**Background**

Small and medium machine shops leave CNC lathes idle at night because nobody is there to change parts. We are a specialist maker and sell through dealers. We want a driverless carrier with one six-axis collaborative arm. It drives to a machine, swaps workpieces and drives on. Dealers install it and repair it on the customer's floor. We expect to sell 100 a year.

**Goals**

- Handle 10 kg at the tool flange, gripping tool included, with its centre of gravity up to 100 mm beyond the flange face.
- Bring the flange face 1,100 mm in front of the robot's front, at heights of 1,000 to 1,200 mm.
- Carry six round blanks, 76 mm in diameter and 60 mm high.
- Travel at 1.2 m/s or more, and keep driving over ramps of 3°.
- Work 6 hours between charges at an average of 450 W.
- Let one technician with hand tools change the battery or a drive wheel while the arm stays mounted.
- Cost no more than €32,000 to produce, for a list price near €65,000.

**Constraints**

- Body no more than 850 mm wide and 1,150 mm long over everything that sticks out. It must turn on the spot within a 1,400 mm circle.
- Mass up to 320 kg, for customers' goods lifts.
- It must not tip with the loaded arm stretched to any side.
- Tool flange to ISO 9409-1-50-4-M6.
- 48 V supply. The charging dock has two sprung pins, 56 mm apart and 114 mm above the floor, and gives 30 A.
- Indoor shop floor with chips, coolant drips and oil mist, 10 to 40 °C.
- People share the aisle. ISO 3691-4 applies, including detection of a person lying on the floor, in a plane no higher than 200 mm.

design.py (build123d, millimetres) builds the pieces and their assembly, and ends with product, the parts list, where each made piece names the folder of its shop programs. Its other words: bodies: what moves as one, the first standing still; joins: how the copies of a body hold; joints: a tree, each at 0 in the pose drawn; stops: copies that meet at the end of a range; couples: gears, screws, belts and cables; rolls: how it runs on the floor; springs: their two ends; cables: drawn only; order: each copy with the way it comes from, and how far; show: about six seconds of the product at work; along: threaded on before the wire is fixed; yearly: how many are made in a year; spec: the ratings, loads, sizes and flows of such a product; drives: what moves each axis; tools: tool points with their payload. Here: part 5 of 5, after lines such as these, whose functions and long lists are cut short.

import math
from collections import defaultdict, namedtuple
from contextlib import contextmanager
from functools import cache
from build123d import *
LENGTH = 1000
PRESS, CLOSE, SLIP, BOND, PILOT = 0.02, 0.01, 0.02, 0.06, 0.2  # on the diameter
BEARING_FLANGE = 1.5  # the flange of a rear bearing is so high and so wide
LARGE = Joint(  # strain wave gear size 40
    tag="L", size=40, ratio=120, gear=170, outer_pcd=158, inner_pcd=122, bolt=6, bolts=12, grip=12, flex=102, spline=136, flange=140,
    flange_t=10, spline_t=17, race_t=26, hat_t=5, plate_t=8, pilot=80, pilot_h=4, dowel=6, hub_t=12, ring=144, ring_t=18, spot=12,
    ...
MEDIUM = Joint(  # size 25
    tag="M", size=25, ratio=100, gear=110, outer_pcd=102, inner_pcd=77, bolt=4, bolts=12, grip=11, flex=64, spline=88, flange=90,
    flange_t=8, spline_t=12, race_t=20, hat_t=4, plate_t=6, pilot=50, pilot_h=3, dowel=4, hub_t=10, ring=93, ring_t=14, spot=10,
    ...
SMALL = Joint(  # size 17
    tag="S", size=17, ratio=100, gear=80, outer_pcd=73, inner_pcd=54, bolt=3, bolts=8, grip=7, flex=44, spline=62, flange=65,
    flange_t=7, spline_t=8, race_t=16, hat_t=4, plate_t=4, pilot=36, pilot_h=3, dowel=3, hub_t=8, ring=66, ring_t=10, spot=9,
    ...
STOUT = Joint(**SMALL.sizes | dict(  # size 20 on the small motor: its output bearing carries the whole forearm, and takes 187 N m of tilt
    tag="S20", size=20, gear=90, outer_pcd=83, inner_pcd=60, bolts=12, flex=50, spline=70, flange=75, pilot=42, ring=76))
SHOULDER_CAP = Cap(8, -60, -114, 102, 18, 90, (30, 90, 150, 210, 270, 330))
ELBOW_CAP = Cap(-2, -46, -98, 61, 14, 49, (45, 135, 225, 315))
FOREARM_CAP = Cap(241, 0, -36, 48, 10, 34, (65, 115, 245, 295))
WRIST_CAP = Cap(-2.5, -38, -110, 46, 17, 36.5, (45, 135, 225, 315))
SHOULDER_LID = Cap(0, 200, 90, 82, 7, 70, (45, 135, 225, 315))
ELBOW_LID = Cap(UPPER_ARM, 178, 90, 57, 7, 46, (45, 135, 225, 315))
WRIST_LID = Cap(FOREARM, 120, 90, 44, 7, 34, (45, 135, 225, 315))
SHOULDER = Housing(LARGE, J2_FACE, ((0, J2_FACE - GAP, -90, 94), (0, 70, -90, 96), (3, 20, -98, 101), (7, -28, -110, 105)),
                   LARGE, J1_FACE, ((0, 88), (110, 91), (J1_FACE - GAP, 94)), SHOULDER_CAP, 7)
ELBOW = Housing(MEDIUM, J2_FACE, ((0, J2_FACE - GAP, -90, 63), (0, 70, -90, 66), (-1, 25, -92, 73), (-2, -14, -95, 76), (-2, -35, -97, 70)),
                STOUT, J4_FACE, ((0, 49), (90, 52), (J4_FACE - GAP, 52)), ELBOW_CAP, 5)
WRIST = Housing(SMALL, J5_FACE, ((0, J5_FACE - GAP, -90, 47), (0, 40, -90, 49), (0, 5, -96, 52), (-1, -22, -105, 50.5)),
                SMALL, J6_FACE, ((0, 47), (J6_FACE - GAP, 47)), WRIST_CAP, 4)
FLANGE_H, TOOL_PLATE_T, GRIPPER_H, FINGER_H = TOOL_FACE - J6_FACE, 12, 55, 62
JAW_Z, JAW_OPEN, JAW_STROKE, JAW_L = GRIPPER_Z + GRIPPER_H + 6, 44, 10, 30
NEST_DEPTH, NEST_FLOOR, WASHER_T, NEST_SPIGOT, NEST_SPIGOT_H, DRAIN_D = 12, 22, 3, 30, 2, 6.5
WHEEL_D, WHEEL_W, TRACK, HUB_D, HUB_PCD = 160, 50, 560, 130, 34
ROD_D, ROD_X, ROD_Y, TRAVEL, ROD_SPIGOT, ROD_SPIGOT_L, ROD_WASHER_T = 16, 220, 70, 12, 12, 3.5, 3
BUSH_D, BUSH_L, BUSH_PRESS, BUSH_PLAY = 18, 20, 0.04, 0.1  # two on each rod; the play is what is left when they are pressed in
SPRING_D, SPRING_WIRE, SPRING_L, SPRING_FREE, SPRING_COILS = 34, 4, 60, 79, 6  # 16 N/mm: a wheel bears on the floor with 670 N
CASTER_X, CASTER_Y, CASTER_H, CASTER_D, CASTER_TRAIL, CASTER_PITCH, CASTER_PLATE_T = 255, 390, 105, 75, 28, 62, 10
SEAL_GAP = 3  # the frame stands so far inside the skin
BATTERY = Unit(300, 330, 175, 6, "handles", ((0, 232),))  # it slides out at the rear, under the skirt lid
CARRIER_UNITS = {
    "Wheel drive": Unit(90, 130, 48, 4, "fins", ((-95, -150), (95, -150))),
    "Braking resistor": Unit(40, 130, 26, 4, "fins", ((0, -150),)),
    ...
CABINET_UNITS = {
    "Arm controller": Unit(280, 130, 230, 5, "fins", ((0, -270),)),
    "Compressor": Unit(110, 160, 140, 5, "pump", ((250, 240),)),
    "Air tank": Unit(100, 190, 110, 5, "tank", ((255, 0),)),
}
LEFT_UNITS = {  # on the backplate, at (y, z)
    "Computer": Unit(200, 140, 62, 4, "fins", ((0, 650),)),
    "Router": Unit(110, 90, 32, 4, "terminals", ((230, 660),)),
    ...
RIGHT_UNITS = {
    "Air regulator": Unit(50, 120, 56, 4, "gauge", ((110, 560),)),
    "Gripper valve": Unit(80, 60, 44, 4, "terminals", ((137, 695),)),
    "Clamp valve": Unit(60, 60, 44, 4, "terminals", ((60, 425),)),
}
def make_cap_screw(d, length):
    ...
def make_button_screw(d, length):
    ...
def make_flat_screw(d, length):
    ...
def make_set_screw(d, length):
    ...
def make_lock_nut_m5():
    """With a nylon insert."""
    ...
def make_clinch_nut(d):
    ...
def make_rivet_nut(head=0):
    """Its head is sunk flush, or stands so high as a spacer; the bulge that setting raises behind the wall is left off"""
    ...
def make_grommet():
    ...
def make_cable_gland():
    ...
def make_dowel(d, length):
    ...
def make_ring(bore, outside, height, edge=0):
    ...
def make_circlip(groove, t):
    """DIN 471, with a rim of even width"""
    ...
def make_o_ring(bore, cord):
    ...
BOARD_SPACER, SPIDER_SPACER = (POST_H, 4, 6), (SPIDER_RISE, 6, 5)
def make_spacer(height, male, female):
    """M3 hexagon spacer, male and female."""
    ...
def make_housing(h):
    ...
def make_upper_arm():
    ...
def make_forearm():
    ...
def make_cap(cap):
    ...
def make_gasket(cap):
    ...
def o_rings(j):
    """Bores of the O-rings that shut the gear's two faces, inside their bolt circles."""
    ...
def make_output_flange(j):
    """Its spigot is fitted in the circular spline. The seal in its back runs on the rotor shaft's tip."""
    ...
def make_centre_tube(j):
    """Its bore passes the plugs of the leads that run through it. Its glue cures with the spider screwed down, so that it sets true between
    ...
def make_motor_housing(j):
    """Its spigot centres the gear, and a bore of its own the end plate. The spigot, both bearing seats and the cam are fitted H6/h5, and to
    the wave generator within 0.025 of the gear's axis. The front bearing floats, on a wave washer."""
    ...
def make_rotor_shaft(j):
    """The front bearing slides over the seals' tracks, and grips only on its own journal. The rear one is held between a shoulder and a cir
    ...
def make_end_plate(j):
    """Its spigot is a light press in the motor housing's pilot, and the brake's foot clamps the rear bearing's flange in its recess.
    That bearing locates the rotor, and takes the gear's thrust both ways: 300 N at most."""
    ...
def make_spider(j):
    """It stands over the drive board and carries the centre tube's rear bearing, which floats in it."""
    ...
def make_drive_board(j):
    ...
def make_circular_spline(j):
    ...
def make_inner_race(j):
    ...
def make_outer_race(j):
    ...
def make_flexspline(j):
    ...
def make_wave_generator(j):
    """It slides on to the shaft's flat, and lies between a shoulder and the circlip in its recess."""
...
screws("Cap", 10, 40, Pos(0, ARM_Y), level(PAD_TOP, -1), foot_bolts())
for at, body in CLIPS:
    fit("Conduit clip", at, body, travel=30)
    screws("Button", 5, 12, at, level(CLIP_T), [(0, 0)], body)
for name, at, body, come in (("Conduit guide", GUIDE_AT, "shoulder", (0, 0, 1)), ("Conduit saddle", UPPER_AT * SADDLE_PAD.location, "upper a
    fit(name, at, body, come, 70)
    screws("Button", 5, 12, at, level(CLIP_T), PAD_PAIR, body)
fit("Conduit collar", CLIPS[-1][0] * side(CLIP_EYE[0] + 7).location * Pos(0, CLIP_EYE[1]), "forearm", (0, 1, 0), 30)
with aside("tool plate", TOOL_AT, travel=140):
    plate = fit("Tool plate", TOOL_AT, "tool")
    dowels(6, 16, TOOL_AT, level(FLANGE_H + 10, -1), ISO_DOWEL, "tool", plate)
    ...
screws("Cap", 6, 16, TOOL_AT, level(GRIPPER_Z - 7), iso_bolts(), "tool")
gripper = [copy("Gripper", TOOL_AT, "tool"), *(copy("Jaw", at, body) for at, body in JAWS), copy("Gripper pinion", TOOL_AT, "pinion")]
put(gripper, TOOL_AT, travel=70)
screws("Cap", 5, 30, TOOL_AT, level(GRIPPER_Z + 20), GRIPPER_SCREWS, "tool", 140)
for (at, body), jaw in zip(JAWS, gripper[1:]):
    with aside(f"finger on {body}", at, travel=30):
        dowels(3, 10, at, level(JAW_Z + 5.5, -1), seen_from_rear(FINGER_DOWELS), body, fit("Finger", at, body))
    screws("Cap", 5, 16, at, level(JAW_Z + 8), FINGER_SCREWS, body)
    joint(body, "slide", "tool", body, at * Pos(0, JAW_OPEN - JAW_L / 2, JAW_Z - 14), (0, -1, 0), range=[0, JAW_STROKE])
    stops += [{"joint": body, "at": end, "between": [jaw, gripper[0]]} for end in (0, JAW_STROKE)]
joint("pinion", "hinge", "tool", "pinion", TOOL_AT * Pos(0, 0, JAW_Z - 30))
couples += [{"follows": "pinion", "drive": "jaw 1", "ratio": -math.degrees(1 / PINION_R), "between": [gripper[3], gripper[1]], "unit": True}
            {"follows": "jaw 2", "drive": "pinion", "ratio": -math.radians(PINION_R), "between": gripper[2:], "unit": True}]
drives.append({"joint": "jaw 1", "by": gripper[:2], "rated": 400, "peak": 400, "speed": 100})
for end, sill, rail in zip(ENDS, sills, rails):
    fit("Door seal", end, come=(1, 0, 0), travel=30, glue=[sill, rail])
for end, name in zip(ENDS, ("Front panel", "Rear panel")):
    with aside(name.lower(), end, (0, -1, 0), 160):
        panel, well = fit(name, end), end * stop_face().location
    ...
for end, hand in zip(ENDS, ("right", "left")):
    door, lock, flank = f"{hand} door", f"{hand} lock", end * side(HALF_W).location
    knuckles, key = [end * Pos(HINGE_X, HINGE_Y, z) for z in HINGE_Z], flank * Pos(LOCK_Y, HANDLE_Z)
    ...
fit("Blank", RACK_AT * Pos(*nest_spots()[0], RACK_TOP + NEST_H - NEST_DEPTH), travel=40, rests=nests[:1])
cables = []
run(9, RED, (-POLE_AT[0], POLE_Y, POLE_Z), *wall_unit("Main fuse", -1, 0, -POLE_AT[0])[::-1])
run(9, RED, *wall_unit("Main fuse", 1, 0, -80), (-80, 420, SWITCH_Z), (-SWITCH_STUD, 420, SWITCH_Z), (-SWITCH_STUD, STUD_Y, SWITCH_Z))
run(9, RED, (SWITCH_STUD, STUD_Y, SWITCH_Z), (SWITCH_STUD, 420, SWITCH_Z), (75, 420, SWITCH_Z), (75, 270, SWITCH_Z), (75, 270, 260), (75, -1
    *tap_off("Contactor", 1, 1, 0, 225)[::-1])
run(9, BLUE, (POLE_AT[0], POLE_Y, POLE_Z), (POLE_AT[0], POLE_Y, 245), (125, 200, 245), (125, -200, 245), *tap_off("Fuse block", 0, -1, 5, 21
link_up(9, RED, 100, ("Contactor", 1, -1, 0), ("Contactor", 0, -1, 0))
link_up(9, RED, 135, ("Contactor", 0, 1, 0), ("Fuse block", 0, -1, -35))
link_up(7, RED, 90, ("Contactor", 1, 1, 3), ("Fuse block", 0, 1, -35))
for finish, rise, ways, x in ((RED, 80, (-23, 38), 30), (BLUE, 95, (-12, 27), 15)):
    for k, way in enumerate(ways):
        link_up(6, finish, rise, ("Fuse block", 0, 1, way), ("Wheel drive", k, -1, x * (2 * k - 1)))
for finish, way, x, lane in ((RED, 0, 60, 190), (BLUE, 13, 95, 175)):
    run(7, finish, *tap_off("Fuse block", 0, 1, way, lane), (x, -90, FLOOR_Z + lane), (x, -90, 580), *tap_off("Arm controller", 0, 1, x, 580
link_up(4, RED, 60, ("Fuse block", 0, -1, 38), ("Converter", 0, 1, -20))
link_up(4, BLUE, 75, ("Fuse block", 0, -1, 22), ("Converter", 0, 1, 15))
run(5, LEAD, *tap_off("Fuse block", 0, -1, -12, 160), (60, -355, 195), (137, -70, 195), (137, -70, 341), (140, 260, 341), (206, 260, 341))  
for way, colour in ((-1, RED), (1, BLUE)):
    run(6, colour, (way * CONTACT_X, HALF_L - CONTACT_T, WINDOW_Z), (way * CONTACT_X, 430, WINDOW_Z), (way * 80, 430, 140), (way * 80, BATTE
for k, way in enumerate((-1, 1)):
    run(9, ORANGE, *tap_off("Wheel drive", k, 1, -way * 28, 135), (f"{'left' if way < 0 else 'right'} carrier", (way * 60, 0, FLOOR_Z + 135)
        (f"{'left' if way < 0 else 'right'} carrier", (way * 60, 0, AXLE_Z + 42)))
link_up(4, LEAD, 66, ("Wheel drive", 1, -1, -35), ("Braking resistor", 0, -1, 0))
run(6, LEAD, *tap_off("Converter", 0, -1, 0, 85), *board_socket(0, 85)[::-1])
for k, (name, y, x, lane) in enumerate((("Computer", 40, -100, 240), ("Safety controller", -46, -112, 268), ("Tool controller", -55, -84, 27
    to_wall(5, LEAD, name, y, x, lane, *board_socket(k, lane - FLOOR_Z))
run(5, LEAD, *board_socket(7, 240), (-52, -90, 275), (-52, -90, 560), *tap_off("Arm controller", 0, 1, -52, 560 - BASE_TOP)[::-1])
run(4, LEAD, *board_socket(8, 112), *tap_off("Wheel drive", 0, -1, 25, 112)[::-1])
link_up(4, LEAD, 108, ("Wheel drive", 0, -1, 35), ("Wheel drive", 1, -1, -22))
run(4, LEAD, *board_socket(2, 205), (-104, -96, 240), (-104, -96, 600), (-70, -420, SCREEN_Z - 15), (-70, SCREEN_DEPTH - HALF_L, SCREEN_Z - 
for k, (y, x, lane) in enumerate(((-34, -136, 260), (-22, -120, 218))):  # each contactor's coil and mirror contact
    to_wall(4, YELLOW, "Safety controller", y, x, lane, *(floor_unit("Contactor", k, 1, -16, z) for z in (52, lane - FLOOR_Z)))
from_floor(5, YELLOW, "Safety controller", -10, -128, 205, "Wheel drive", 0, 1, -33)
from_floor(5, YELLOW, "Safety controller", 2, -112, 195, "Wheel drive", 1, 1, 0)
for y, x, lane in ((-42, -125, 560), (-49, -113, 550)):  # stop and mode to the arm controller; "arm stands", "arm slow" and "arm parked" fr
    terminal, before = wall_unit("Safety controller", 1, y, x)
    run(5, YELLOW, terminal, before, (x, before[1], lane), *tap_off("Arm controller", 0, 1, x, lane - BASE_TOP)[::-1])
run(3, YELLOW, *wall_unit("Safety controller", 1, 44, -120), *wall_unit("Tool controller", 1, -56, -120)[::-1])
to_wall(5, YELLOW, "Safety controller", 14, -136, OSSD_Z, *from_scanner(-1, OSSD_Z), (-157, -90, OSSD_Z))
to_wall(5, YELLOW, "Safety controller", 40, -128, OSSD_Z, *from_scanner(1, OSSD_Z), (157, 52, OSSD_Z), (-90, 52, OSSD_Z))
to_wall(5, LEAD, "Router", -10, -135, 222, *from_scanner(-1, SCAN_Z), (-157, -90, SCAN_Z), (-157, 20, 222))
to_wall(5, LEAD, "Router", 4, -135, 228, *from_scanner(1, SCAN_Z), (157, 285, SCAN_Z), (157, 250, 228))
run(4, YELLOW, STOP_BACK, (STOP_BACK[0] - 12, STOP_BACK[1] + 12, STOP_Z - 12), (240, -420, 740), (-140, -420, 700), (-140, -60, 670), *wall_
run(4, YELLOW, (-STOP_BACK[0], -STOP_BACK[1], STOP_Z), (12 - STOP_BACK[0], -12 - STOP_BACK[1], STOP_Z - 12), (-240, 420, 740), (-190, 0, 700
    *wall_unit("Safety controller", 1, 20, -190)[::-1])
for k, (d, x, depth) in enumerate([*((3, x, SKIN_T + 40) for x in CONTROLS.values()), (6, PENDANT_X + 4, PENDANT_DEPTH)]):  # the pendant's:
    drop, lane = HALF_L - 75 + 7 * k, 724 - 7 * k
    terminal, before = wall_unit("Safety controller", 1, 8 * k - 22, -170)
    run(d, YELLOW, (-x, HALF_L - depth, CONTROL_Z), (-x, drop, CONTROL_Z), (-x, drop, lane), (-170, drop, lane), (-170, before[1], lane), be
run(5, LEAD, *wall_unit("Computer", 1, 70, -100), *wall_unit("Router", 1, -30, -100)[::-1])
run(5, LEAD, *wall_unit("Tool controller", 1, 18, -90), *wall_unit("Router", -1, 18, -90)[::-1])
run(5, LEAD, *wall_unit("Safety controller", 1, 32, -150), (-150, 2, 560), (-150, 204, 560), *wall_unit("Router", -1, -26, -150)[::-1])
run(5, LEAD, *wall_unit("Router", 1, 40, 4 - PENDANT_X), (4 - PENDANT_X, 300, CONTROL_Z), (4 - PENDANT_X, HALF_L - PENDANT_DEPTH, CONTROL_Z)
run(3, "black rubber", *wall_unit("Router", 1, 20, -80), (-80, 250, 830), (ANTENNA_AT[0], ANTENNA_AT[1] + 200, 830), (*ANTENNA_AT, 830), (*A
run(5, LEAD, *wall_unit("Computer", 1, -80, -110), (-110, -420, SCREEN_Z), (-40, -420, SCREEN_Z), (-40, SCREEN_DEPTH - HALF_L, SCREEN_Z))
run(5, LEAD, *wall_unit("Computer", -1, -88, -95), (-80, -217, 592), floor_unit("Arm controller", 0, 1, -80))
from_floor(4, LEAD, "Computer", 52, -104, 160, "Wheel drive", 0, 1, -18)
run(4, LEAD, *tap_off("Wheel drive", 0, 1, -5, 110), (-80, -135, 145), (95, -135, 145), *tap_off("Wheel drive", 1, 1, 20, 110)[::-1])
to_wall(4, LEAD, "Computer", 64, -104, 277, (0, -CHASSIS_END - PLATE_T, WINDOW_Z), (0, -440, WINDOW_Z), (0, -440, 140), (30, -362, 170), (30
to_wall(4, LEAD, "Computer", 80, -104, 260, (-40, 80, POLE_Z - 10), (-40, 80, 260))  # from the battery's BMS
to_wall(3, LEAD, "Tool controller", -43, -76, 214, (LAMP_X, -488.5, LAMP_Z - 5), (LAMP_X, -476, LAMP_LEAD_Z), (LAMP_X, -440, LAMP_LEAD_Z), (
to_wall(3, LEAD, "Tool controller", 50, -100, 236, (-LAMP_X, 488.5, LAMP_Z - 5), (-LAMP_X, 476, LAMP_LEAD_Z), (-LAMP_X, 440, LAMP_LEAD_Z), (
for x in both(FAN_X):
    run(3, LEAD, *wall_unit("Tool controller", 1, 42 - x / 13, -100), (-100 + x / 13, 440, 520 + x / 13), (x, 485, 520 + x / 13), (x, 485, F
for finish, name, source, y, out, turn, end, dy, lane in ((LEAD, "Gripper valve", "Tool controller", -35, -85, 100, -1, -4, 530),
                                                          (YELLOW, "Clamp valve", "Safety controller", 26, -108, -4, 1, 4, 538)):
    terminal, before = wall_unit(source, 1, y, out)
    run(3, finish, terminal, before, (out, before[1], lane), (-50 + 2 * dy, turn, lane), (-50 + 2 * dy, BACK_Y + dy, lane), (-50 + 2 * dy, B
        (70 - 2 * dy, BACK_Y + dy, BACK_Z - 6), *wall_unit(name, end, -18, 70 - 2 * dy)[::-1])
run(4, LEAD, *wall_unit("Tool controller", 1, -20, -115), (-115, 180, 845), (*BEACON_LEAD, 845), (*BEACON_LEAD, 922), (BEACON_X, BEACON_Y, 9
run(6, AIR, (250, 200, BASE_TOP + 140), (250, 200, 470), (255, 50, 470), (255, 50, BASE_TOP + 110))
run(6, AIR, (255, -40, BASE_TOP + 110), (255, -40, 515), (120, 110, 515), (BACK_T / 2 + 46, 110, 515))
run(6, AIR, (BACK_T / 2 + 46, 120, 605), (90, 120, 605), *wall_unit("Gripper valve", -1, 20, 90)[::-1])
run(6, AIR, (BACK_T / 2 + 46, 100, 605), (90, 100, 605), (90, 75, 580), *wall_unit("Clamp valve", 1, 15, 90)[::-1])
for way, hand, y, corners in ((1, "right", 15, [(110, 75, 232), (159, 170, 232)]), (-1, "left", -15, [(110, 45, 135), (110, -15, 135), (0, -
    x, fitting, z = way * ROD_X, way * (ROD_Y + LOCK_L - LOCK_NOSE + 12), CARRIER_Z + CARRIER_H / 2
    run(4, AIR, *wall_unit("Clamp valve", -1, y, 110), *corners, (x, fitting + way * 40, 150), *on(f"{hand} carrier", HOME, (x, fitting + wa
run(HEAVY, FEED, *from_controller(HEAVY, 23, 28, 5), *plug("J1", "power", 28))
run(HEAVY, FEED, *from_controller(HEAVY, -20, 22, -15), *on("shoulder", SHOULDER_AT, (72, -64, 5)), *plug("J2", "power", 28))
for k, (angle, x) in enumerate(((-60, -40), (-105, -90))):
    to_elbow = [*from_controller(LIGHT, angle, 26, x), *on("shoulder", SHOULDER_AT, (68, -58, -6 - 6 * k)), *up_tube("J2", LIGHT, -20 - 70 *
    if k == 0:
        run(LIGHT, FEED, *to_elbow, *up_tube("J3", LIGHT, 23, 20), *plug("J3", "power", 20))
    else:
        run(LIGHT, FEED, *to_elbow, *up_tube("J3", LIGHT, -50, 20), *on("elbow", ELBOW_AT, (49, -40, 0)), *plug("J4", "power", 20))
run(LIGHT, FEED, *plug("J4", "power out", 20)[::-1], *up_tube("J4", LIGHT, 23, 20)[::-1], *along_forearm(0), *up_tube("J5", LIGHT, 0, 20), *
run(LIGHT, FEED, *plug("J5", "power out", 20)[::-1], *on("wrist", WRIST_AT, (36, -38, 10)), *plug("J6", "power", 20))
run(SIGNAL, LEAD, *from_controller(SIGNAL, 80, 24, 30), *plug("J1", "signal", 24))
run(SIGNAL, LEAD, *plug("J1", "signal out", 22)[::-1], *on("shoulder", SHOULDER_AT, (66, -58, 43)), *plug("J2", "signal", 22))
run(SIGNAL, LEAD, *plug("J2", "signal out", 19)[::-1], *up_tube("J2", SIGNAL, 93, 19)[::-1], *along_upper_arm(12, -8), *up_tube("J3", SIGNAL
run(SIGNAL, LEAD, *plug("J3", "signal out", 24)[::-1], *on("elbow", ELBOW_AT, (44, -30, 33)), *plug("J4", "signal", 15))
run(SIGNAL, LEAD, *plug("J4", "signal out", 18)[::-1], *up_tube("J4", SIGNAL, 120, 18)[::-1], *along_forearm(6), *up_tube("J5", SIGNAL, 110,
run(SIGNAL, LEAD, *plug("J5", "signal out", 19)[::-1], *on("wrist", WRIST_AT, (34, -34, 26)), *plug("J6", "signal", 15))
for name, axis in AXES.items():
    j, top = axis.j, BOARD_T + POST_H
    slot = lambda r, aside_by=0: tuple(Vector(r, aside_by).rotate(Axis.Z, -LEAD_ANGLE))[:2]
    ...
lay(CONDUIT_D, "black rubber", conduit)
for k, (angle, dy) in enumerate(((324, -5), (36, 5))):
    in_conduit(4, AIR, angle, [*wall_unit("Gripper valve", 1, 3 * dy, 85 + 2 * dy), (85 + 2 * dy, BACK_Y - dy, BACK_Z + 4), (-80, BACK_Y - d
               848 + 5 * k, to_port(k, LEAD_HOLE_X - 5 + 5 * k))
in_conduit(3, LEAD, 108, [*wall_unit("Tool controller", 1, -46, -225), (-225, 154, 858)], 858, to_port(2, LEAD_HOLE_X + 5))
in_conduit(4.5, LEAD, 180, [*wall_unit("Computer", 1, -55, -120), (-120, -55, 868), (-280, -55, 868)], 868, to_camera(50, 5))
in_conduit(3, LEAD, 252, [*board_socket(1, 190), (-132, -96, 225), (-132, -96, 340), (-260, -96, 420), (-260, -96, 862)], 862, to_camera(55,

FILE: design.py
if __name__ == "__main__":
    assembly = Compound(children=[
        *[at * make_floor_plate() for at in places["Floor plate"]],  # Floor plate
        *[at * make_stringer() for at in places["Stringer"]],  # Stringer
        *[at * make_outrigger() for at in places["Outrigger"]],  # Outrigger
        *[at * make_caster_plate() for at in places["Caster plate"]],  # Caster plate
        *[at * make_chassis_lug() for at in places["Chassis lug"]],  # Chassis lug
        *[at * make_side_rail() for at in places["Side rail"]],  # Side rail
        *[at * make_chassis_rail() for at in places["Chassis rail"]],  # Chassis rail
        *[at * make_grommet() for at in places["Grommet"]],  # Grommet
        *[at * make_caster_head() for at in places["Caster head"]],  # Caster head
        *[at * make_caster_fork() for at in places["Caster fork"]],  # Caster fork
        *[at * make_ring(12.05, CASTER_D, 32, 3) for at in places["Caster wheel"]],  # Caster wheel
        *[at * make_spacer(*BOARD_SPACER) for at in places["Spacer"]],  # Spacer
        *[at * make_spacer(*SPIDER_SPACER) for at in places["Spider spacer"]],  # Spider spacer
        *[at * make_power_board() for at in places["Distribution board"]],  # Distribution board
        *[at * make_unit(CARRIER_UNITS["Wheel drive"]) for at in places["Wheel drive"]],  # Wheel drive
        *[at * make_unit(CARRIER_UNITS["Braking resistor"]) for at in places["Braking resistor"]],  # Braking resistor
        *[at * make_unit(CARRIER_UNITS["Contactor"]) for at in places["Contactor"]],  # Contactor
        *[at * make_unit(CARRIER_UNITS["Fuse block"]) for at in places["Fuse block"]],  # Fuse block
        *[at * make_unit(CARRIER_UNITS["Converter"]) for at in places["Converter"]],  # Converter
        *[at * make_earthing_strap() for at in places["Earthing strap"]],  # Earthing strap
        *[at * make_skirt_lid() for at in places["Skirt lid"]],  # Skirt lid
        *[at * make_slot_wall() for at in places["Slot wall"]],  # Slot wall
        *[at * make_top_plate() for at in places["Top plate"]],  # Top plate
        *[at * make_band() for at in places["Band"]],  # Band
        *[at * make_wheel_carrier() for at in places["Wheel carrier"]],  # Wheel carrier
        *[at * make_ring(ROD_D + BUSH_PLAY + BUSH_PRESS, BUSH_D + BUSH_PRESS, BUSH_L, 0.5) for at in places["Slide bush"]],  # Slide bush
        *[at * make_rod_clamp() for at in places["Rod clamp"]],  # Rod clamp
        *[at * make_gear_motor() for at in places["Gear motor"]],  # Gear motor
        *[at * make_gear_output() for at in places["Gear output"]],  # Gear output
        *[at * make_wheel_hub() for at in places["Wheel hub"]],  # Wheel hub
        *[at * make_ring(HUB_D + BOND, WHEEL_D, WHEEL_W, 3) for at in places["Tyre"]],  # Tyre
        *[at * make_guide_rod() for at in places["Guide rod"]],  # Guide rod
        *[at * make_ring(ROD_D - 0.2, 23, SPRING_L - TRAVEL) for at in places["Bump stop"]],  # Bump stop
        *[at * make_ring(SPRING_D - 2 * SPRING_WIRE, SPRING_D, SPRING_L) for at in places["Suspension spring"]],  # Suspension spring
        *[at * make_spring_bridge() for at in places["Spring bridge"]],  # Spring bridge
        *[at * make_ring(8.4, 21, ROD_WASHER_T) for at in places["Washer M8"]],  # Washer M8
        *[at * make_scanner_shelf() for at in places["Scanner shelf"]],  # Scanner shelf
        *[at * make_scanner() for at in places["Scanner"]],  # Scanner
        *[at * make_unit(BATTERY) for at in places["Battery"]],  # Battery
        *[at * make_end_wall() for at in places["End wall"]],  # End wall
        *[at * make_depth_camera() for at in places["Depth camera"]],  # Depth camera
        *[at * make_charging_block() for at in places["Charging block"]],  # Charging block
        *[at * make_charging_contact() for at in places["Charging contact"]],  # Charging contact
        *[at * make_skirt() for at in places["Skirt"]],  # Skirt
        *[at * make_stiffener() for at in places["Stiffener"]],  # Stiffener
        *[at * make_status_lamp() for at in places["Status lamp"]],  # Status lamp
        *[at * make_window() for at in places["Window"]],  # Window
        *[at * make_cabinet_floor() for at in places["Cabinet floor"]],  # Cabinet floor
        *[at * make_long_sill() for at in places["Long sill"]],  # Long sill
        *[at * make_cross_tube() for at in places["Cross tube"]],  # Cross tube
        *[at * make_post(True) for at in places["Corner post"]],  # Corner post
        *[at * make_post(False) for at in places["Middle post"]],  # Middle post
        *[at * make_arm_pad() for at in places["Arm pad"]],  # Arm pad
        *[at * make_arm_plate() for at in places["Arm plate"]],  # Arm plate
        *[at * make_deck_rail() for at in places["Deck rail"]],  # Deck rail
        *[at * make_rivet_nut() for at in places["Rivet nut"]],  # Rivet nut

        *[at * make_rivet_nut(SEAL_GAP) for at in places["Spacer rivet nut"]],  # Spacer rivet nut
        *[at * make_edge_trim() for at in places["Edge trim"]],  # Edge trim
        *[at * make_conduit_holder() for at in places["Conduit holder"]],  # Conduit holder
        *[at * make_backplate() for at in places["Backplate"]],  # Backplate
        *[at * make_unit(LEFT_UNITS["Computer"]) for at in places["Computer"]],  # Computer
        *[at * make_unit(LEFT_UNITS["Router"]) for at in places["Router"]],  # Router
        *[at * make_unit(LEFT_UNITS["Safety controller"]) for at in places["Safety controller"]],  # Safety controller
        *[at * make_unit(LEFT_UNITS["Tool controller"]) for at in places["Tool controller"]],  # Tool controller
        *[at * make_unit(LEFT_UNITS["Main fuse"]) for at in places["Main fuse"]],  # Main fuse
        *[at * make_unit(RIGHT_UNITS["Air regulator"]) for at in places["Air regulator"]],  # Air regulator
        *[at * make_unit(RIGHT_UNITS["Gripper valve"]) for at in places["Gripper valve"]],  # Gripper valve
        *[at * make_unit(RIGHT_UNITS["Clamp valve"]) for at in places["Clamp valve"]],  # Clamp valve
        *[at * make_unit(CABINET_UNITS["Arm controller"]) for at in places["Arm controller"]],  # Arm controller
        *[at * make_unit(CABINET_UNITS["Compressor"]) for at in places["Compressor"]],  # Compressor
        *[at * make_unit(CABINET_UNITS["Air tank"]) for at in places["Air tank"]],  # Air tank
        *[at * make_retractor() for at in places["Retractor"]],  # Retractor
        *[at * make_retractor_pulley() for at in places["Retractor pulley"]],  # Retractor pulley
        *[at * make_deck() for at in places["Deck"]],  # Deck
        *[at * make_foot_collar() for at in places["Foot collar"]],  # Foot collar
        *[at * make_conduit_fitting(1.5, 2.5) for at in places["Conduit bush"]],  # Conduit bush
        *[at * make_cable_gland() for at in places["Cable gland"]],  # Cable gland
        *[at * make_antenna() for at in places["Antenna"]],  # Antenna
        *[at * make_rack_post() for at in places["Rack post"]],  # Rack post
        *[at * make_rack_wall() for at in places["Rack wall"]],  # Rack wall
        *[at * make_rack_buffer() for at in places["Rack buffer"]],  # Rack buffer
        *[at * make_beacon_bracket() for at in places["Beacon bracket"]],  # Beacon bracket
        *[at * make_beacon() for at in places["Beacon"]],  # Beacon
        *[at * make_tray() for at in places["Tray"]],  # Tray
        *[at * make_nest() for at in places["Nest"]],  # Nest
        *[at * make_ring(8.4, 32, WASHER_T) for at in places["Nest washer"]],  # Nest washer
        *[at * make_housing(SHOULDER) for at in places["Shoulder housing"]],  # Shoulder housing
        *[at * make_v_ring() for at in places["V-ring"]],  # V-ring
        *[at * make_motor_housing(LARGE) for at in places["Motor housing L"]],  # Motor housing L
        *[at * make_shaft_seal(LARGE) for at in places["Shaft seal L"]],  # Shaft seal L
        *[at * make_inner_ring(*shaft_bearing(LARGE)) for at in places["Shaft bearing inner L"]],  # Shaft bearing inner L
        *[at * make_outer_ring(*shaft_bearing(LARGE)) for at in places["Shaft bearing outer L"]],  # Shaft bearing outer L
        *[at * make_inner_ring(*shaft_bearing(LARGE)) for at in places["Locating bearing inner L"]],  # Locating bearing inner L
        *[at * make_outer_ring(*shaft_bearing(LARGE), BEARING_FLANGE) for at in places["Locating bearing outer L"]],  # Locating bearing outer L
        *[at * make_stator(LARGE) for at in places["Stator L"]],  # Stator L
        *[at * make_rotor_shaft(LARGE) for at in places["Rotor shaft L"]],  # Rotor shaft L
        *[at * make_magnet_rotor(LARGE) for at in places["Magnet rotor L"]],  # Magnet rotor L
        *[at * make_end_plate(LARGE) for at in places["End plate L"]],  # End plate L
        *[at * make_wave_washer(LARGE) for at in places["Wave washer L"]],  # Wave washer L
        *[at * make_circlip(LARGE.groove, LARGE.clip_t) for at in places["Circlip L"]],  # Circlip L
        *[at * make_circlip(LARGE.rear_groove, LARGE.clip_t) for at in places["Bearing circlip L"]],  # Bearing circlip L
        *[at * make_brake(LARGE) for at in places["Brake L"]],  # Brake L
        *[at * make_brake_disc(LARGE) for at in places["Brake disc L"]],  # Brake disc L
        *[at * make_motor_encoder_ring(LARGE) for at in places["Motor encoder ring L"]],  # Motor encoder ring L
        *[at * make_drive_board(LARGE) for at in places["Drive board L"]],  # Drive board L
        *[at * make_wave_generator(LARGE) for at in places["Wave generator L"]],  # Wave generator L
        *[at * make_flexspline(LARGE) for at in places["Flexspline L"]],  # Flexspline L
        *[at * make_outer_race(LARGE) for at in places["Output bearing outer L"]],  # Output bearing outer L
        *[at * make_inner_race(LARGE) for at in places["Output bearing inner L"]],  # Output bearing inner L
        *[at * make_circular_spline(LARGE) for at in places["Circular spline L"]],  # Circular spline L
        *[at * make_o_ring(o_rings(LARGE)["Spline"], LARGE.cord) for at in places["Spline O-ring L"]],  # Spline O-ring L
        *[at * make_o_ring(o_rings(LARGE)["Rim"], LARGE.cord) for at in places["Rim O-ring L"]],  # Rim O-ring L
        *[at * make_output_flange(LARGE) for at in places["Output flange L"]],  # Output flange L
        *[at * make_centre_tube(LARGE) for at in places["Centre tube L"]],  # Centre tube L
        *[at * make_tip_seal(LARGE) for at in places["Tip seal L"]],  # Tip seal L
        *[at * make_output_encoder_ring(LARGE) for at in places["Output encoder ring L"]],  # Output encoder ring L
        *[at * make_inner_ring(*tube_bearing(LARGE)) for at in places["Tube bearing inner L"]],  # Tube bearing inner L
        *[at * make_outer_ring(*tube_bearing(LARGE)) for at in places["Tube bearing outer L"]],  # Tube bearing outer L
        *[at * make_spider(LARGE) for at in places["Spider L"]],  # Spider L
        *[at * make_output_seal(LARGE) for at in places["Output seal L"]],  # Output seal L
        *[at * make_foot() for at in places["Foot"]],  # Foot
        *[at * make_upper_arm() for at in places["Upper arm"]],  # Upper arm
        *[at * make_housing(ELBOW) for at in places["Elbow housing"]],  # Elbow housing
        *[at * make_motor_housing(MEDIUM) for at in places["Motor housing M"]],  # Motor housing M
        *[at * make_shaft_seal(MEDIUM) for at in places["Shaft seal M"]],  # Shaft seal M
        *[at * make_inner_ring(*shaft_bearing(MEDIUM)) for at in places["Shaft bearing inner M"]],  # Shaft bearing inner M
        *[at * make_outer_ring(*shaft_bearing(MEDIUM)) for at in places["Shaft bearing outer M"]],  # Shaft bearing outer M
        *[at * make_inner_ring(*shaft_bearing(MEDIUM)) for at in places["Locating bearing inner M"]],  # Locating bearing inner M
        *[at * make_outer_ring(*shaft_bearing(MEDIUM), BEARING_FLANGE) for at in places["Locating bearing outer M"]],  # Locating bearing outer M
        *[at * make_stator(MEDIUM) for at in places["Stator M"]],  # Stator M
        *[at * make_rotor_shaft(MEDIUM) for at in places["Rotor shaft M"]],  # Rotor shaft M
        *[at * make_magnet_rotor(MEDIUM) for at in places["Magnet rotor M"]],  # Magnet rotor M
        *[at * make_end_plate(MEDIUM) for at in places["End plate M"]],  # End plate M
        *[at * make_wave_washer(MEDIUM) for at in places["Wave washer M"]],  # Wave washer M
        *[at * make_circlip(MEDIUM.groove, MEDIUM.clip_t) for at in places["Circlip M"]],  # Circlip M
        *[at * make_circlip(MEDIUM.rear_groove, MEDIUM.clip_t) for at in places["Bearing circlip M"]],  # Bearing circlip M
        *[at * make_brake(MEDIUM) for at in places["Brake M"]],  # Brake M
        *[at * make_brake_disc(MEDIUM) for at in places["Brake disc M"]],  # Brake disc M
        *[at * make_motor_encoder_ring(MEDIUM) for at in places["Motor encoder ring M"]],  # Motor encoder ring M
        *[at * make_drive_board(MEDIUM) for at in places["Drive board M"]],  # Drive board M
        *[at * make_wave_generator(MEDIUM) for at in places["Wave generator M"]],  # Wave generator M
        *[at * make_flexspline(MEDIUM) for at in places["Flexspline M"]],  # Flexspline M
        *[at * make_outer_race(MEDIUM) for at in places["Output bearing outer M"]],  # Output bearing outer M
        *[at * make_inner_race(MEDIUM) for at in places["Output bearing inner M"]],  # Output bearing inner M
        *[at * make_circular_spline(MEDIUM) for at in places["Circular spline M"]],  # Circular spline M
        *[at * make_o_ring(o_rings(MEDIUM)["Spline"], MEDIUM.cord) for at in places["Spline O-ring M"]],  # Spline O-ring M
        *[at * make_o_ring(o_rings(MEDIUM)["Rim"], MEDIUM.cord) for at in places["Rim O-ring M"]],  # Rim O-ring M
        *[at * make_output_flange(MEDIUM) for at in places["Output flange M"]],  # Output flange M
        *[at * make_centre_tube(MEDIUM) for at in places["Centre tube M"]],  # Centre tube M
        *[at * make_tip_seal(MEDIUM) for at in places["Tip seal M"]],  # Tip seal M
        *[at * make_output_encoder_ring(MEDIUM) for at in places["Output encoder ring M"]],  # Output encoder ring M
        *[at * make_inner_ring(*tube_bearing(MEDIUM)) for at in places["Tube bearing inner M"]],  # Tube bearing inner M
        *[at * make_outer_ring(*tube_bearing(MEDIUM)) for at in places["Tube bearing outer M"]],  # Tube bearing outer M
        *[at * make_spider(MEDIUM) for at in places["Spider M"]],  # Spider M
        *[at * make_output_seal(MEDIUM) for at in places["Output seal M"]],  # Output seal M
        *[at * make_motor_housing(SMALL) for at in places["Motor housing S"]],  # Motor housing S
        *[at * make_shaft_seal(SMALL) for at in places["Shaft seal S"]],  # Shaft seal S
        *[at * make_inner_ring(*shaft_bearing(SMALL)) for at in places["Shaft bearing inner S"]],  # Shaft bearing inner S
        *[at * make_outer_ring(*shaft_bearing(SMALL)) for at in places["Shaft bearing outer S"]],  # Shaft bearing outer S
        *[at * make_inner_ring(*shaft_bearing(SMALL)) for at in places["Locating bearing inner S"]],  # Locating bearing inner S
        *[at * make_outer_ring(*shaft_bearing(SMALL), BEARING_FLANGE) for at in places["Locating bearing outer S"]],  # Locating bearing outer S
        *[at * make_stator(SMALL) for at in places["Stator S"]],  # Stator S
        *[at * make_rotor_shaft(SMALL) for at in places["Rotor shaft S"]],  # Rotor shaft S
        *[at * make_magnet_rotor(SMALL) for at in places["Magnet rotor S"]],  # Magnet rotor S
        *[at * make_end_plate(SMALL) for at in places["End plate S"]],  # End plate S
        *[at * make_wave_washer(SMALL) for at in places["Wave washer S"]],  # Wave washer S
        *[at * make_circlip(SMALL.groove, SMALL.clip_t) for at in places["Circlip S"]],  # Circlip S
        *[at * make_circlip(SMALL.rear_groove, SMALL.clip_t) for at in places["Bearing circlip S"]],  # Bearing circlip S
        *[at * make_brake(SMALL) for at in places["Brake S"]],  # Brake S
        *[at * make_brake_disc(SMALL) for at in places["Brake disc S"]],  # Brake disc S
        *[at * make_motor_encoder_ring(SMALL) for at in places["Motor encoder ring S"]],  # Motor encoder ring S
        *[at * make_drive_board(SMALL) for at in places["Drive board S"]],  # Drive board S
        *[at * make_wave_generator(SMALL) for at in places["Wave generator S"]],  # Wave generator S
        *[at * make_flexspline(SMALL) for at in places["Flexspline S"]],  # Flexspline S
        *[at * make_outer_race(SMALL) for at in places["Output bearing outer S"]],  # Output bearing outer S
        *[at * make_inner_race(SMALL) for at in places["Output bearing inner S"]],  # Output bearing inner S
        *[at * make_circular_spline(SMALL) for at in places["Circular spline S"]],  # Circular spline S
        *[at * make_o_ring(o_rings(SMALL)["Spline"], SMALL.cord) for at in places["Spline O-ring S"]],  # Spline O-ring S
        *[at * make_o_ring(o_rings(SMALL)["Rim"], SMALL.cord) for at in places["Rim O-ring S"]],  # Rim O-ring S
        *[at * make_output_flange(SMALL) for at in places["Output flange S"]],  # Output flange S
        *[at * make_centre_tube(SMALL) for at in places["Centre tube S"]],  # Centre tube S
        *[at * make_tip_seal(SMALL) for at in places["Tip seal S"]],  # Tip seal S
        *[at * make_output_encoder_ring(SMALL) for at in places["Output encoder ring S"]],  # Output encoder ring S
        *[at * make_inner_ring(*tube_bearing(SMALL)) for at in places["Tube bearing inner S"]],  # Tube bearing inner S
        *[at * make_outer_ring(*tube_bearing(SMALL)) for at in places["Tube bearing outer S"]],  # Tube bearing outer S
        *[at * make_spider(SMALL) for at in places["Spider S"]],  # Spider S
        *[at * make_output_seal(SMALL) for at in places["Output seal S"]],  # Output seal S
        *[at * make_motor_housing(STOUT) for at in places["Motor housing S20"]],  # Motor housing S20
        *[at * make_wave_generator(STOUT) for at in places["Wave generator S20"]],  # Wave generator S20
        *[at * make_flexspline(STOUT) for at in places["Flexspline S20"]],  # Flexspline S20
        *[at * make_outer_race(STOUT) for at in places["Output bearing outer S20"]],  # Output bearing outer S20
        *[at * make_inner_race(STOUT) for at in places["Output bearing inner S20"]],  # Output bearing inner S20
        *[at * make_circular_spline(STOUT) for at in places["Circular spline S20"]],  # Circular spline S20
        *[at * make_o_ring(o_rings(STOUT)["Spline"], STOUT.cord) for at in places["Spline O-ring S20"]],  # Spline O-ring S20
        *[at * make_o_ring(o_rings(STOUT)["Rim"], STOUT.cord) for at in places["Rim O-ring S20"]],  # Rim O-ring S20
        *[at * make_output_flange(STOUT) for at in places["Output flange S20"]],  # Output flange S20
        *[at * make_output_seal(STOUT) for at in places["Output seal S20"]],  # Output seal S20
        *[at * make_forearm() for at in places["Forearm"]],  # Forearm
        *[at * make_housing(WRIST) for at in places["Wrist housing"]],  # Wrist housing
        *[at * make_wrist_strap() for at in places["Wrist strap"]],  # Wrist strap
        *[at * make_tool_flange() for at in places["Tool flange"]],  # Tool flange
        *[at * make_gasket(SHOULDER_CAP) for at in places["Shoulder cap gasket"]],  # Shoulder cap gasket
        *[at * make_cap(SHOULDER_CAP) for at in places["Shoulder cap"]],  # Shoulder cap
        *[at * make_gasket(ELBOW_CAP) for at in places["Elbow cap gasket"]],  # Elbow cap gasket
        *[at * make_cap(ELBOW_CAP) for at in places["Elbow cap"]],  # Elbow cap
        *[at * make_gasket(FOREARM_CAP) for at in places["Forearm cap gasket"]],  # Forearm cap gasket
        *[at * make_cap(FOREARM_CAP) for at in places["Forearm cap"]],  # Forearm cap
        *[at * make_gasket(WRIST_CAP) for at in places["Wrist cap gasket"]],  # Wrist cap gasket
        *[at * make_cap(WRIST_CAP) for at in places["Wrist cap"]],  # Wrist cap
        *[at * make_gasket(SHOULDER_LID) for at in places["Shoulder lid gasket"]],  # Shoulder lid gasket
        *[at * make_cap(SHOULDER_LID) for at in places["Shoulder lid"]],  # Shoulder lid
        *[at * make_gasket(ELBOW_LID) for at in places["Elbow lid gasket"]],  # Elbow lid gasket
        *[at * make_cap(ELBOW_LID) for at in places["Elbow lid"]],  # Elbow lid
        *[at * make_gasket(WRIST_LID) for at in places["Wrist lid gasket"]],  # Wrist lid gasket
        *[at * make_cap(WRIST_LID) for at in places["Wrist lid"]],  # Wrist lid
        *[at * make_conduit_clip() for at in places["Conduit clip"]],  # Conduit clip
        *[at * make_conduit_guide() for at in places["Conduit guide"]],  # Conduit guide
        *[at * make_conduit_saddle() for at in places["Conduit saddle"]],  # Conduit saddle
        *[at * make_conduit_collar() for at in places["Conduit collar"]],  # Conduit collar
        *[at * make_tool_plate() for at in places["Tool plate"]],  # Tool plate
        *[at * make_camera_bracket() for at in places["Camera bracket"]],  # Camera bracket
        *[at * make_gland_bracket() for at in places["Gland bracket"]],  # Gland bracket
        *[at * make_conduit_fitting(0.1) for at in places["Conduit gland"]],  # Conduit gland
        *[at * make_camera() for at in places["Camera"]],  # Camera
        *[at * make_gripper() for at in places["Gripper"]],  # Gripper
        *[at * make_jaw() for at in places["Jaw"]],  # Jaw
        *[at * make_gripper_pinion() for at in places["Gripper pinion"]],  # Gripper pinion
        *[at * make_finger() for at in places["Finger"]],  # Finger
        *[at * make_door_seal() for at in places["Door seal"]],  # Door seal
        *[at * make_panel_seal() for at in places["Panel seal"]],  # Panel seal
        *[at * make_end_panel(True) for at in places["Front panel"]],  # Front panel
        *[at * make_stop_well() for at in places["Stop well"]],  # Stop well
        *[at * make_stop_button() for at in places["Stop button"]],  # Stop button
        *[at * make_stop_contacts() for at in places["Stop contacts"]],  # Stop contacts
        *[at * make_screen() for at in places["Screen"]],  # Screen
        *[at * make_screen_clamp() for at in places["Screen clamp"]],  # Screen clamp
        *[at * make_end_panel(False) for at in places["Rear panel"]],  # Rear panel
        *[at * make_main_switch() for at in places["Main switch"]],  # Main switch
        *[at * make_operator(False) for at in places["Reset button"]],  # Reset button
        *[at * make_operator(True) for at in places["Release key"]],  # Release key
        *[at * make_operator(False) for at in places["Release button"]],  # Release button
        *[at * make_operator(True) for at in places["Mode key"]],  # Mode key
        *[at * make_pendant_socket() for at in places["Pendant socket"]],  # Pendant socket
        *[at * make_panel_nut(20) for at in places["Pendant nut"]],  # Pendant nut
        *[at * make_bridging_cap() for at in places["Bridging cap"]],  # Bridging cap
        *[at * make_stop_contacts() for at in places["Contact block"]],  # Contact block
        *[at * make_fan() for at in places["Fan"]],  # Fan
        *[at * make_door() for at in places["Door"]],  # Door
        *[at * make_outlet_filter() for at in places["Outlet filter"]],  # Outlet filter
        *[at * make_door_handle() for at in places["Door handle"]],  # Door handle
        *[at * make_lock_body() for at in places["Lock body"]],  # Lock body
        *[at * make_lock_spindle() for at in places["Lock spindle"]],  # Lock spindle
        *[at * make_panel_nut(19) for at in places["Lock nut"]],  # Lock nut
        *[at * make_lock_cam() for at in places["Lock cam"]],  # Lock cam
        *[at * make_hinge_leaf(False) for at in places["Frame leaf"]],  # Frame leaf
        *[at * make_hinge_leaf(True) for at in places["Door leaf"]],  # Door leaf
        *[at * make_lock_nut_m5() for at in places["Hinge nut"]],  # Hinge nut
        *[at * make_blank() for at in places["Blank"]],  # Blank
        *[at * make_button_screw(3, 6) for at in places["Button screw M3x6"]],  # Button screw M3x6
        *[at * make_button_screw(3, 8) for at in places["Button screw M3x8"]],  # Button screw M3x8
        *[at * make_button_screw(3, 10) for at in places["Button screw M3x10"]],  # Button screw M3x10
        *[at * make_button_screw(4, 6) for at in places["Button screw M4x6"]],  # Button screw M4x6
        *[at * make_button_screw(4, 10) for at in places["Button screw M4x10"]],  # Button screw M4x10
        *[at * make_button_screw(4, 12) for at in places["Button screw M4x12"]],  # Button screw M4x12
        *[at * make_button_screw(4, 16) for at in places["Button screw M4x16"]],  # Button screw M4x16
        *[at * make_button_screw(5, 8) for at in places["Button screw M5x8"]],  # Button screw M5x8
        *[at * make_button_screw(5, 10) for at in places["Button screw M5x10"]],  # Button screw M5x10
        *[at * make_button_screw(5, 12) for at in places["Button screw M5x12"]],  # Button screw M5x12
        *[at * make_button_screw(5, 16) for at in places["Button screw M5x16"]],  # Button screw M5x16
        *[at * make_button_screw(8, 20) for at in places["Button screw M8x20"]],  # Button screw M8x20
        *[at * make_cap_screw(3, 8) for at in places["Cap screw M3x8"]],  # Cap screw M3x8
        *[at * make_cap_screw(3, 10) for at in places["Cap screw M3x10"]],  # Cap screw M3x10
        *[at * make_cap_screw(3, 16) for at in places["Cap screw M3x16"]],  # Cap screw M3x16
        *[at * make_cap_screw(3, 20) for at in places["Cap screw M3x20"]],  # Cap screw M3x20
        *[at * make_cap_screw(3, 25) for at in places["Cap screw M3x25"]],  # Cap screw M3x25
        *[at * make_cap_screw(3, 30) for at in places["Cap screw M3x30"]],  # Cap screw M3x30
        *[at * make_cap_screw(4, 8) for at in places["Cap screw M4x8"]],  # Cap screw M4x8
        *[at * make_cap_screw(4, 12) for at in places["Cap screw M4x12"]],  # Cap screw M4x12
        *[at * make_cap_screw(4, 16) for at in places["Cap screw M4x16"]],  # Cap screw M4x16
        *[at * make_cap_screw(4, 20) for at in places["Cap screw M4x20"]],  # Cap screw M4x20
        *[at * make_cap_screw(4, 35) for at in places["Cap screw M4x35"]],  # Cap screw M4x35
        *[at * make_cap_screw(4, 40) for at in places["Cap screw M4x40"]],  # Cap screw M4x40
        *[at * make_cap_screw(5, 10) for at in places["Cap screw M5x10"]],  # Cap screw M5x10
        *[at * make_cap_screw(5, 12) for at in places["Cap screw M5x12"]],  # Cap screw M5x12
        *[at * make_cap_screw(5, 16) for at in places["Cap screw M5x16"]],  # Cap screw M5x16
        *[at * make_cap_screw(5, 20) for at in places["Cap screw M5x20"]],  # Cap screw M5x20
        *[at * make_cap_screw(5, 30) for at in places["Cap screw M5x30"]],  # Cap screw M5x30
        *[at * make_cap_screw(5, 50) for at in places["Cap screw M5x50"]],  # Cap screw M5x50
        *[at * make_cap_screw(6, 12) for at in places["Cap screw M6x12"]],  # Cap screw M6x12
        *[at * make_cap_screw(6, 14) for at in places["Cap screw M6x14"]],  # Cap screw M6x14
        *[at * make_cap_screw(6, 16) for at in places["Cap screw M6x16"]],  # Cap screw M6x16
        *[at * make_cap_screw(6, 20) for at in places["Cap screw M6x20"]],  # Cap screw M6x20
        *[at * make_cap_screw(6, 50) for at in places["Cap screw M6x50"]],  # Cap screw M6x50
        *[at * make_cap_screw(8, 16) for at in places["Cap screw M8x16"]],  # Cap screw M8x16
        *[at * make_cap_screw(8, 35) for at in places["Cap screw M8x35"]],  # Cap screw M8x35
        *[at * make_cap_screw(10, 20) for at in places["Cap screw M10x20"]],  # Cap screw M10x20
        *[at * make_cap_screw(10, 30) for at in places["Cap screw M10x30"]],  # Cap screw M10x30
        *[at * make_cap_screw(10, 40) for at in places["Cap screw M10x40"]],  # Cap screw M10x40
        *[at * make_clinch_nut(5) for at in places["Clinch nut M5"]],  # Clinch nut M5
        *[at * make_clinch_nut(6) for at in places["Clinch nut M6"]],  # Clinch nut M6
        *[at * make_dowel(3, 10) for at in places["Dowel 3x10"]],  # Dowel 3x10
        *[at * make_dowel(4, 12) for at in places["Dowel 4x12"]],  # Dowel 4x12
        *[at * make_dowel(6, 14) for at in places["Dowel 6x14"]],  # Dowel 6x14
        *[at * make_dowel(6, 16) for at in places["Dowel 6x16"]],  # Dowel 6x16
        *[at * make_dowel(8, 20) for at in places["Dowel 8x20"]],  # Dowel 8x20
        *[at * make_flat_screw(4, 12) for at in places["Flat screw M4x12"]],  # Flat screw M4x12
        *[at * make_flat_screw(5, 12) for at in places["Flat screw M5x12"]],  # Flat screw M5x12
        *[at * make_flat_screw(5, 20) for at in places["Flat screw M5x20"]],  # Flat screw M5x20
        *[at * make_flat_screw(6, 16) for at in places["Flat screw M6x16"]],  # Flat screw M6x16
        *[at * make_flat_screw(6, 20) for at in places["Flat screw M6x20"]],  # Flat screw M6x20
        *[at * make_set_screw(2.5, 4) for at in places["Set screw M2.5x4"]],  # Set screw M2.5x4
        *[at * make_set_screw(4, 8) for at in places["Set screw M4x8"]],  # Set screw M4x8
    ])

product = {
    "name": "Mobile machine-tending robot with a six-axis collaborative arm",
    "yearly": 100,
    "pieces": pieces,
    "bodies": dict(bodies),
    "joins": joins,
    "joints": sorted(joints, key=lambda j: CHAIN.index(j["on"]) if j["on"] in CHAIN else len(CHAIN)),
    "stops": stops,
    "couples": couples,
    "springs": springs,
    "drives": drives,
    "tools": [{"on": "Tool flange-1", "at": point(TOOL_AT, (0, 0, FLANGE_H)), "payload_kg": 10}],
    "rolls": {"along": [0, -1, 0], "wheels": wheels},
    "cables": cables,
    "order": benches[0],
    "show": [
        {"move": {"roll": 600}, "seconds": 1.2},
        {"move": {"J1": 30, "J2": 55, "J3": -50, "J4": 25, "J5": -45, "J6": 90, "retractor": -30}, "seconds": 1.3},
        {"move": {"jaw 1": JAW_STROKE / 2}, "seconds": 0.3},
        {"move": {"J1": 30, "J2": 0, "J3": -10, "J4": 0, "J5": 10, "J6": 0, "retractor": -60}, "seconds": 0.8},
        {"move": {"J1": 91, "J2": 13.5, "J3": -12, "J5": -1.5, "J6": -95, "retractor": -85}, "seconds": 0.9},
        {"move": {"J2": 16.5, "J3": -5.5, "J5": -11}, "seconds": 0.4},
        {"move": {"jaw 1": 0}, "seconds": 0.3},
        {"move": {"J2": 13.5, "J3": -12, "J5": -1.5}, "seconds": 0.4},
        {"move": {"J1": 0, "J2": 0, "J3": 0, "J5": 0, "J6": 0, "retractor": 0}, "seconds": 1.3},
        {"move": {"roll": 0}, "seconds": 1.2},
    ],
    "spec": {"grams": 280000, "size": [None, LENGTH, None], "volts": 48, "watts": 450, "run_hours": 6,
             "mates": [["Tool flange-1", "PCD 50"]]},
}
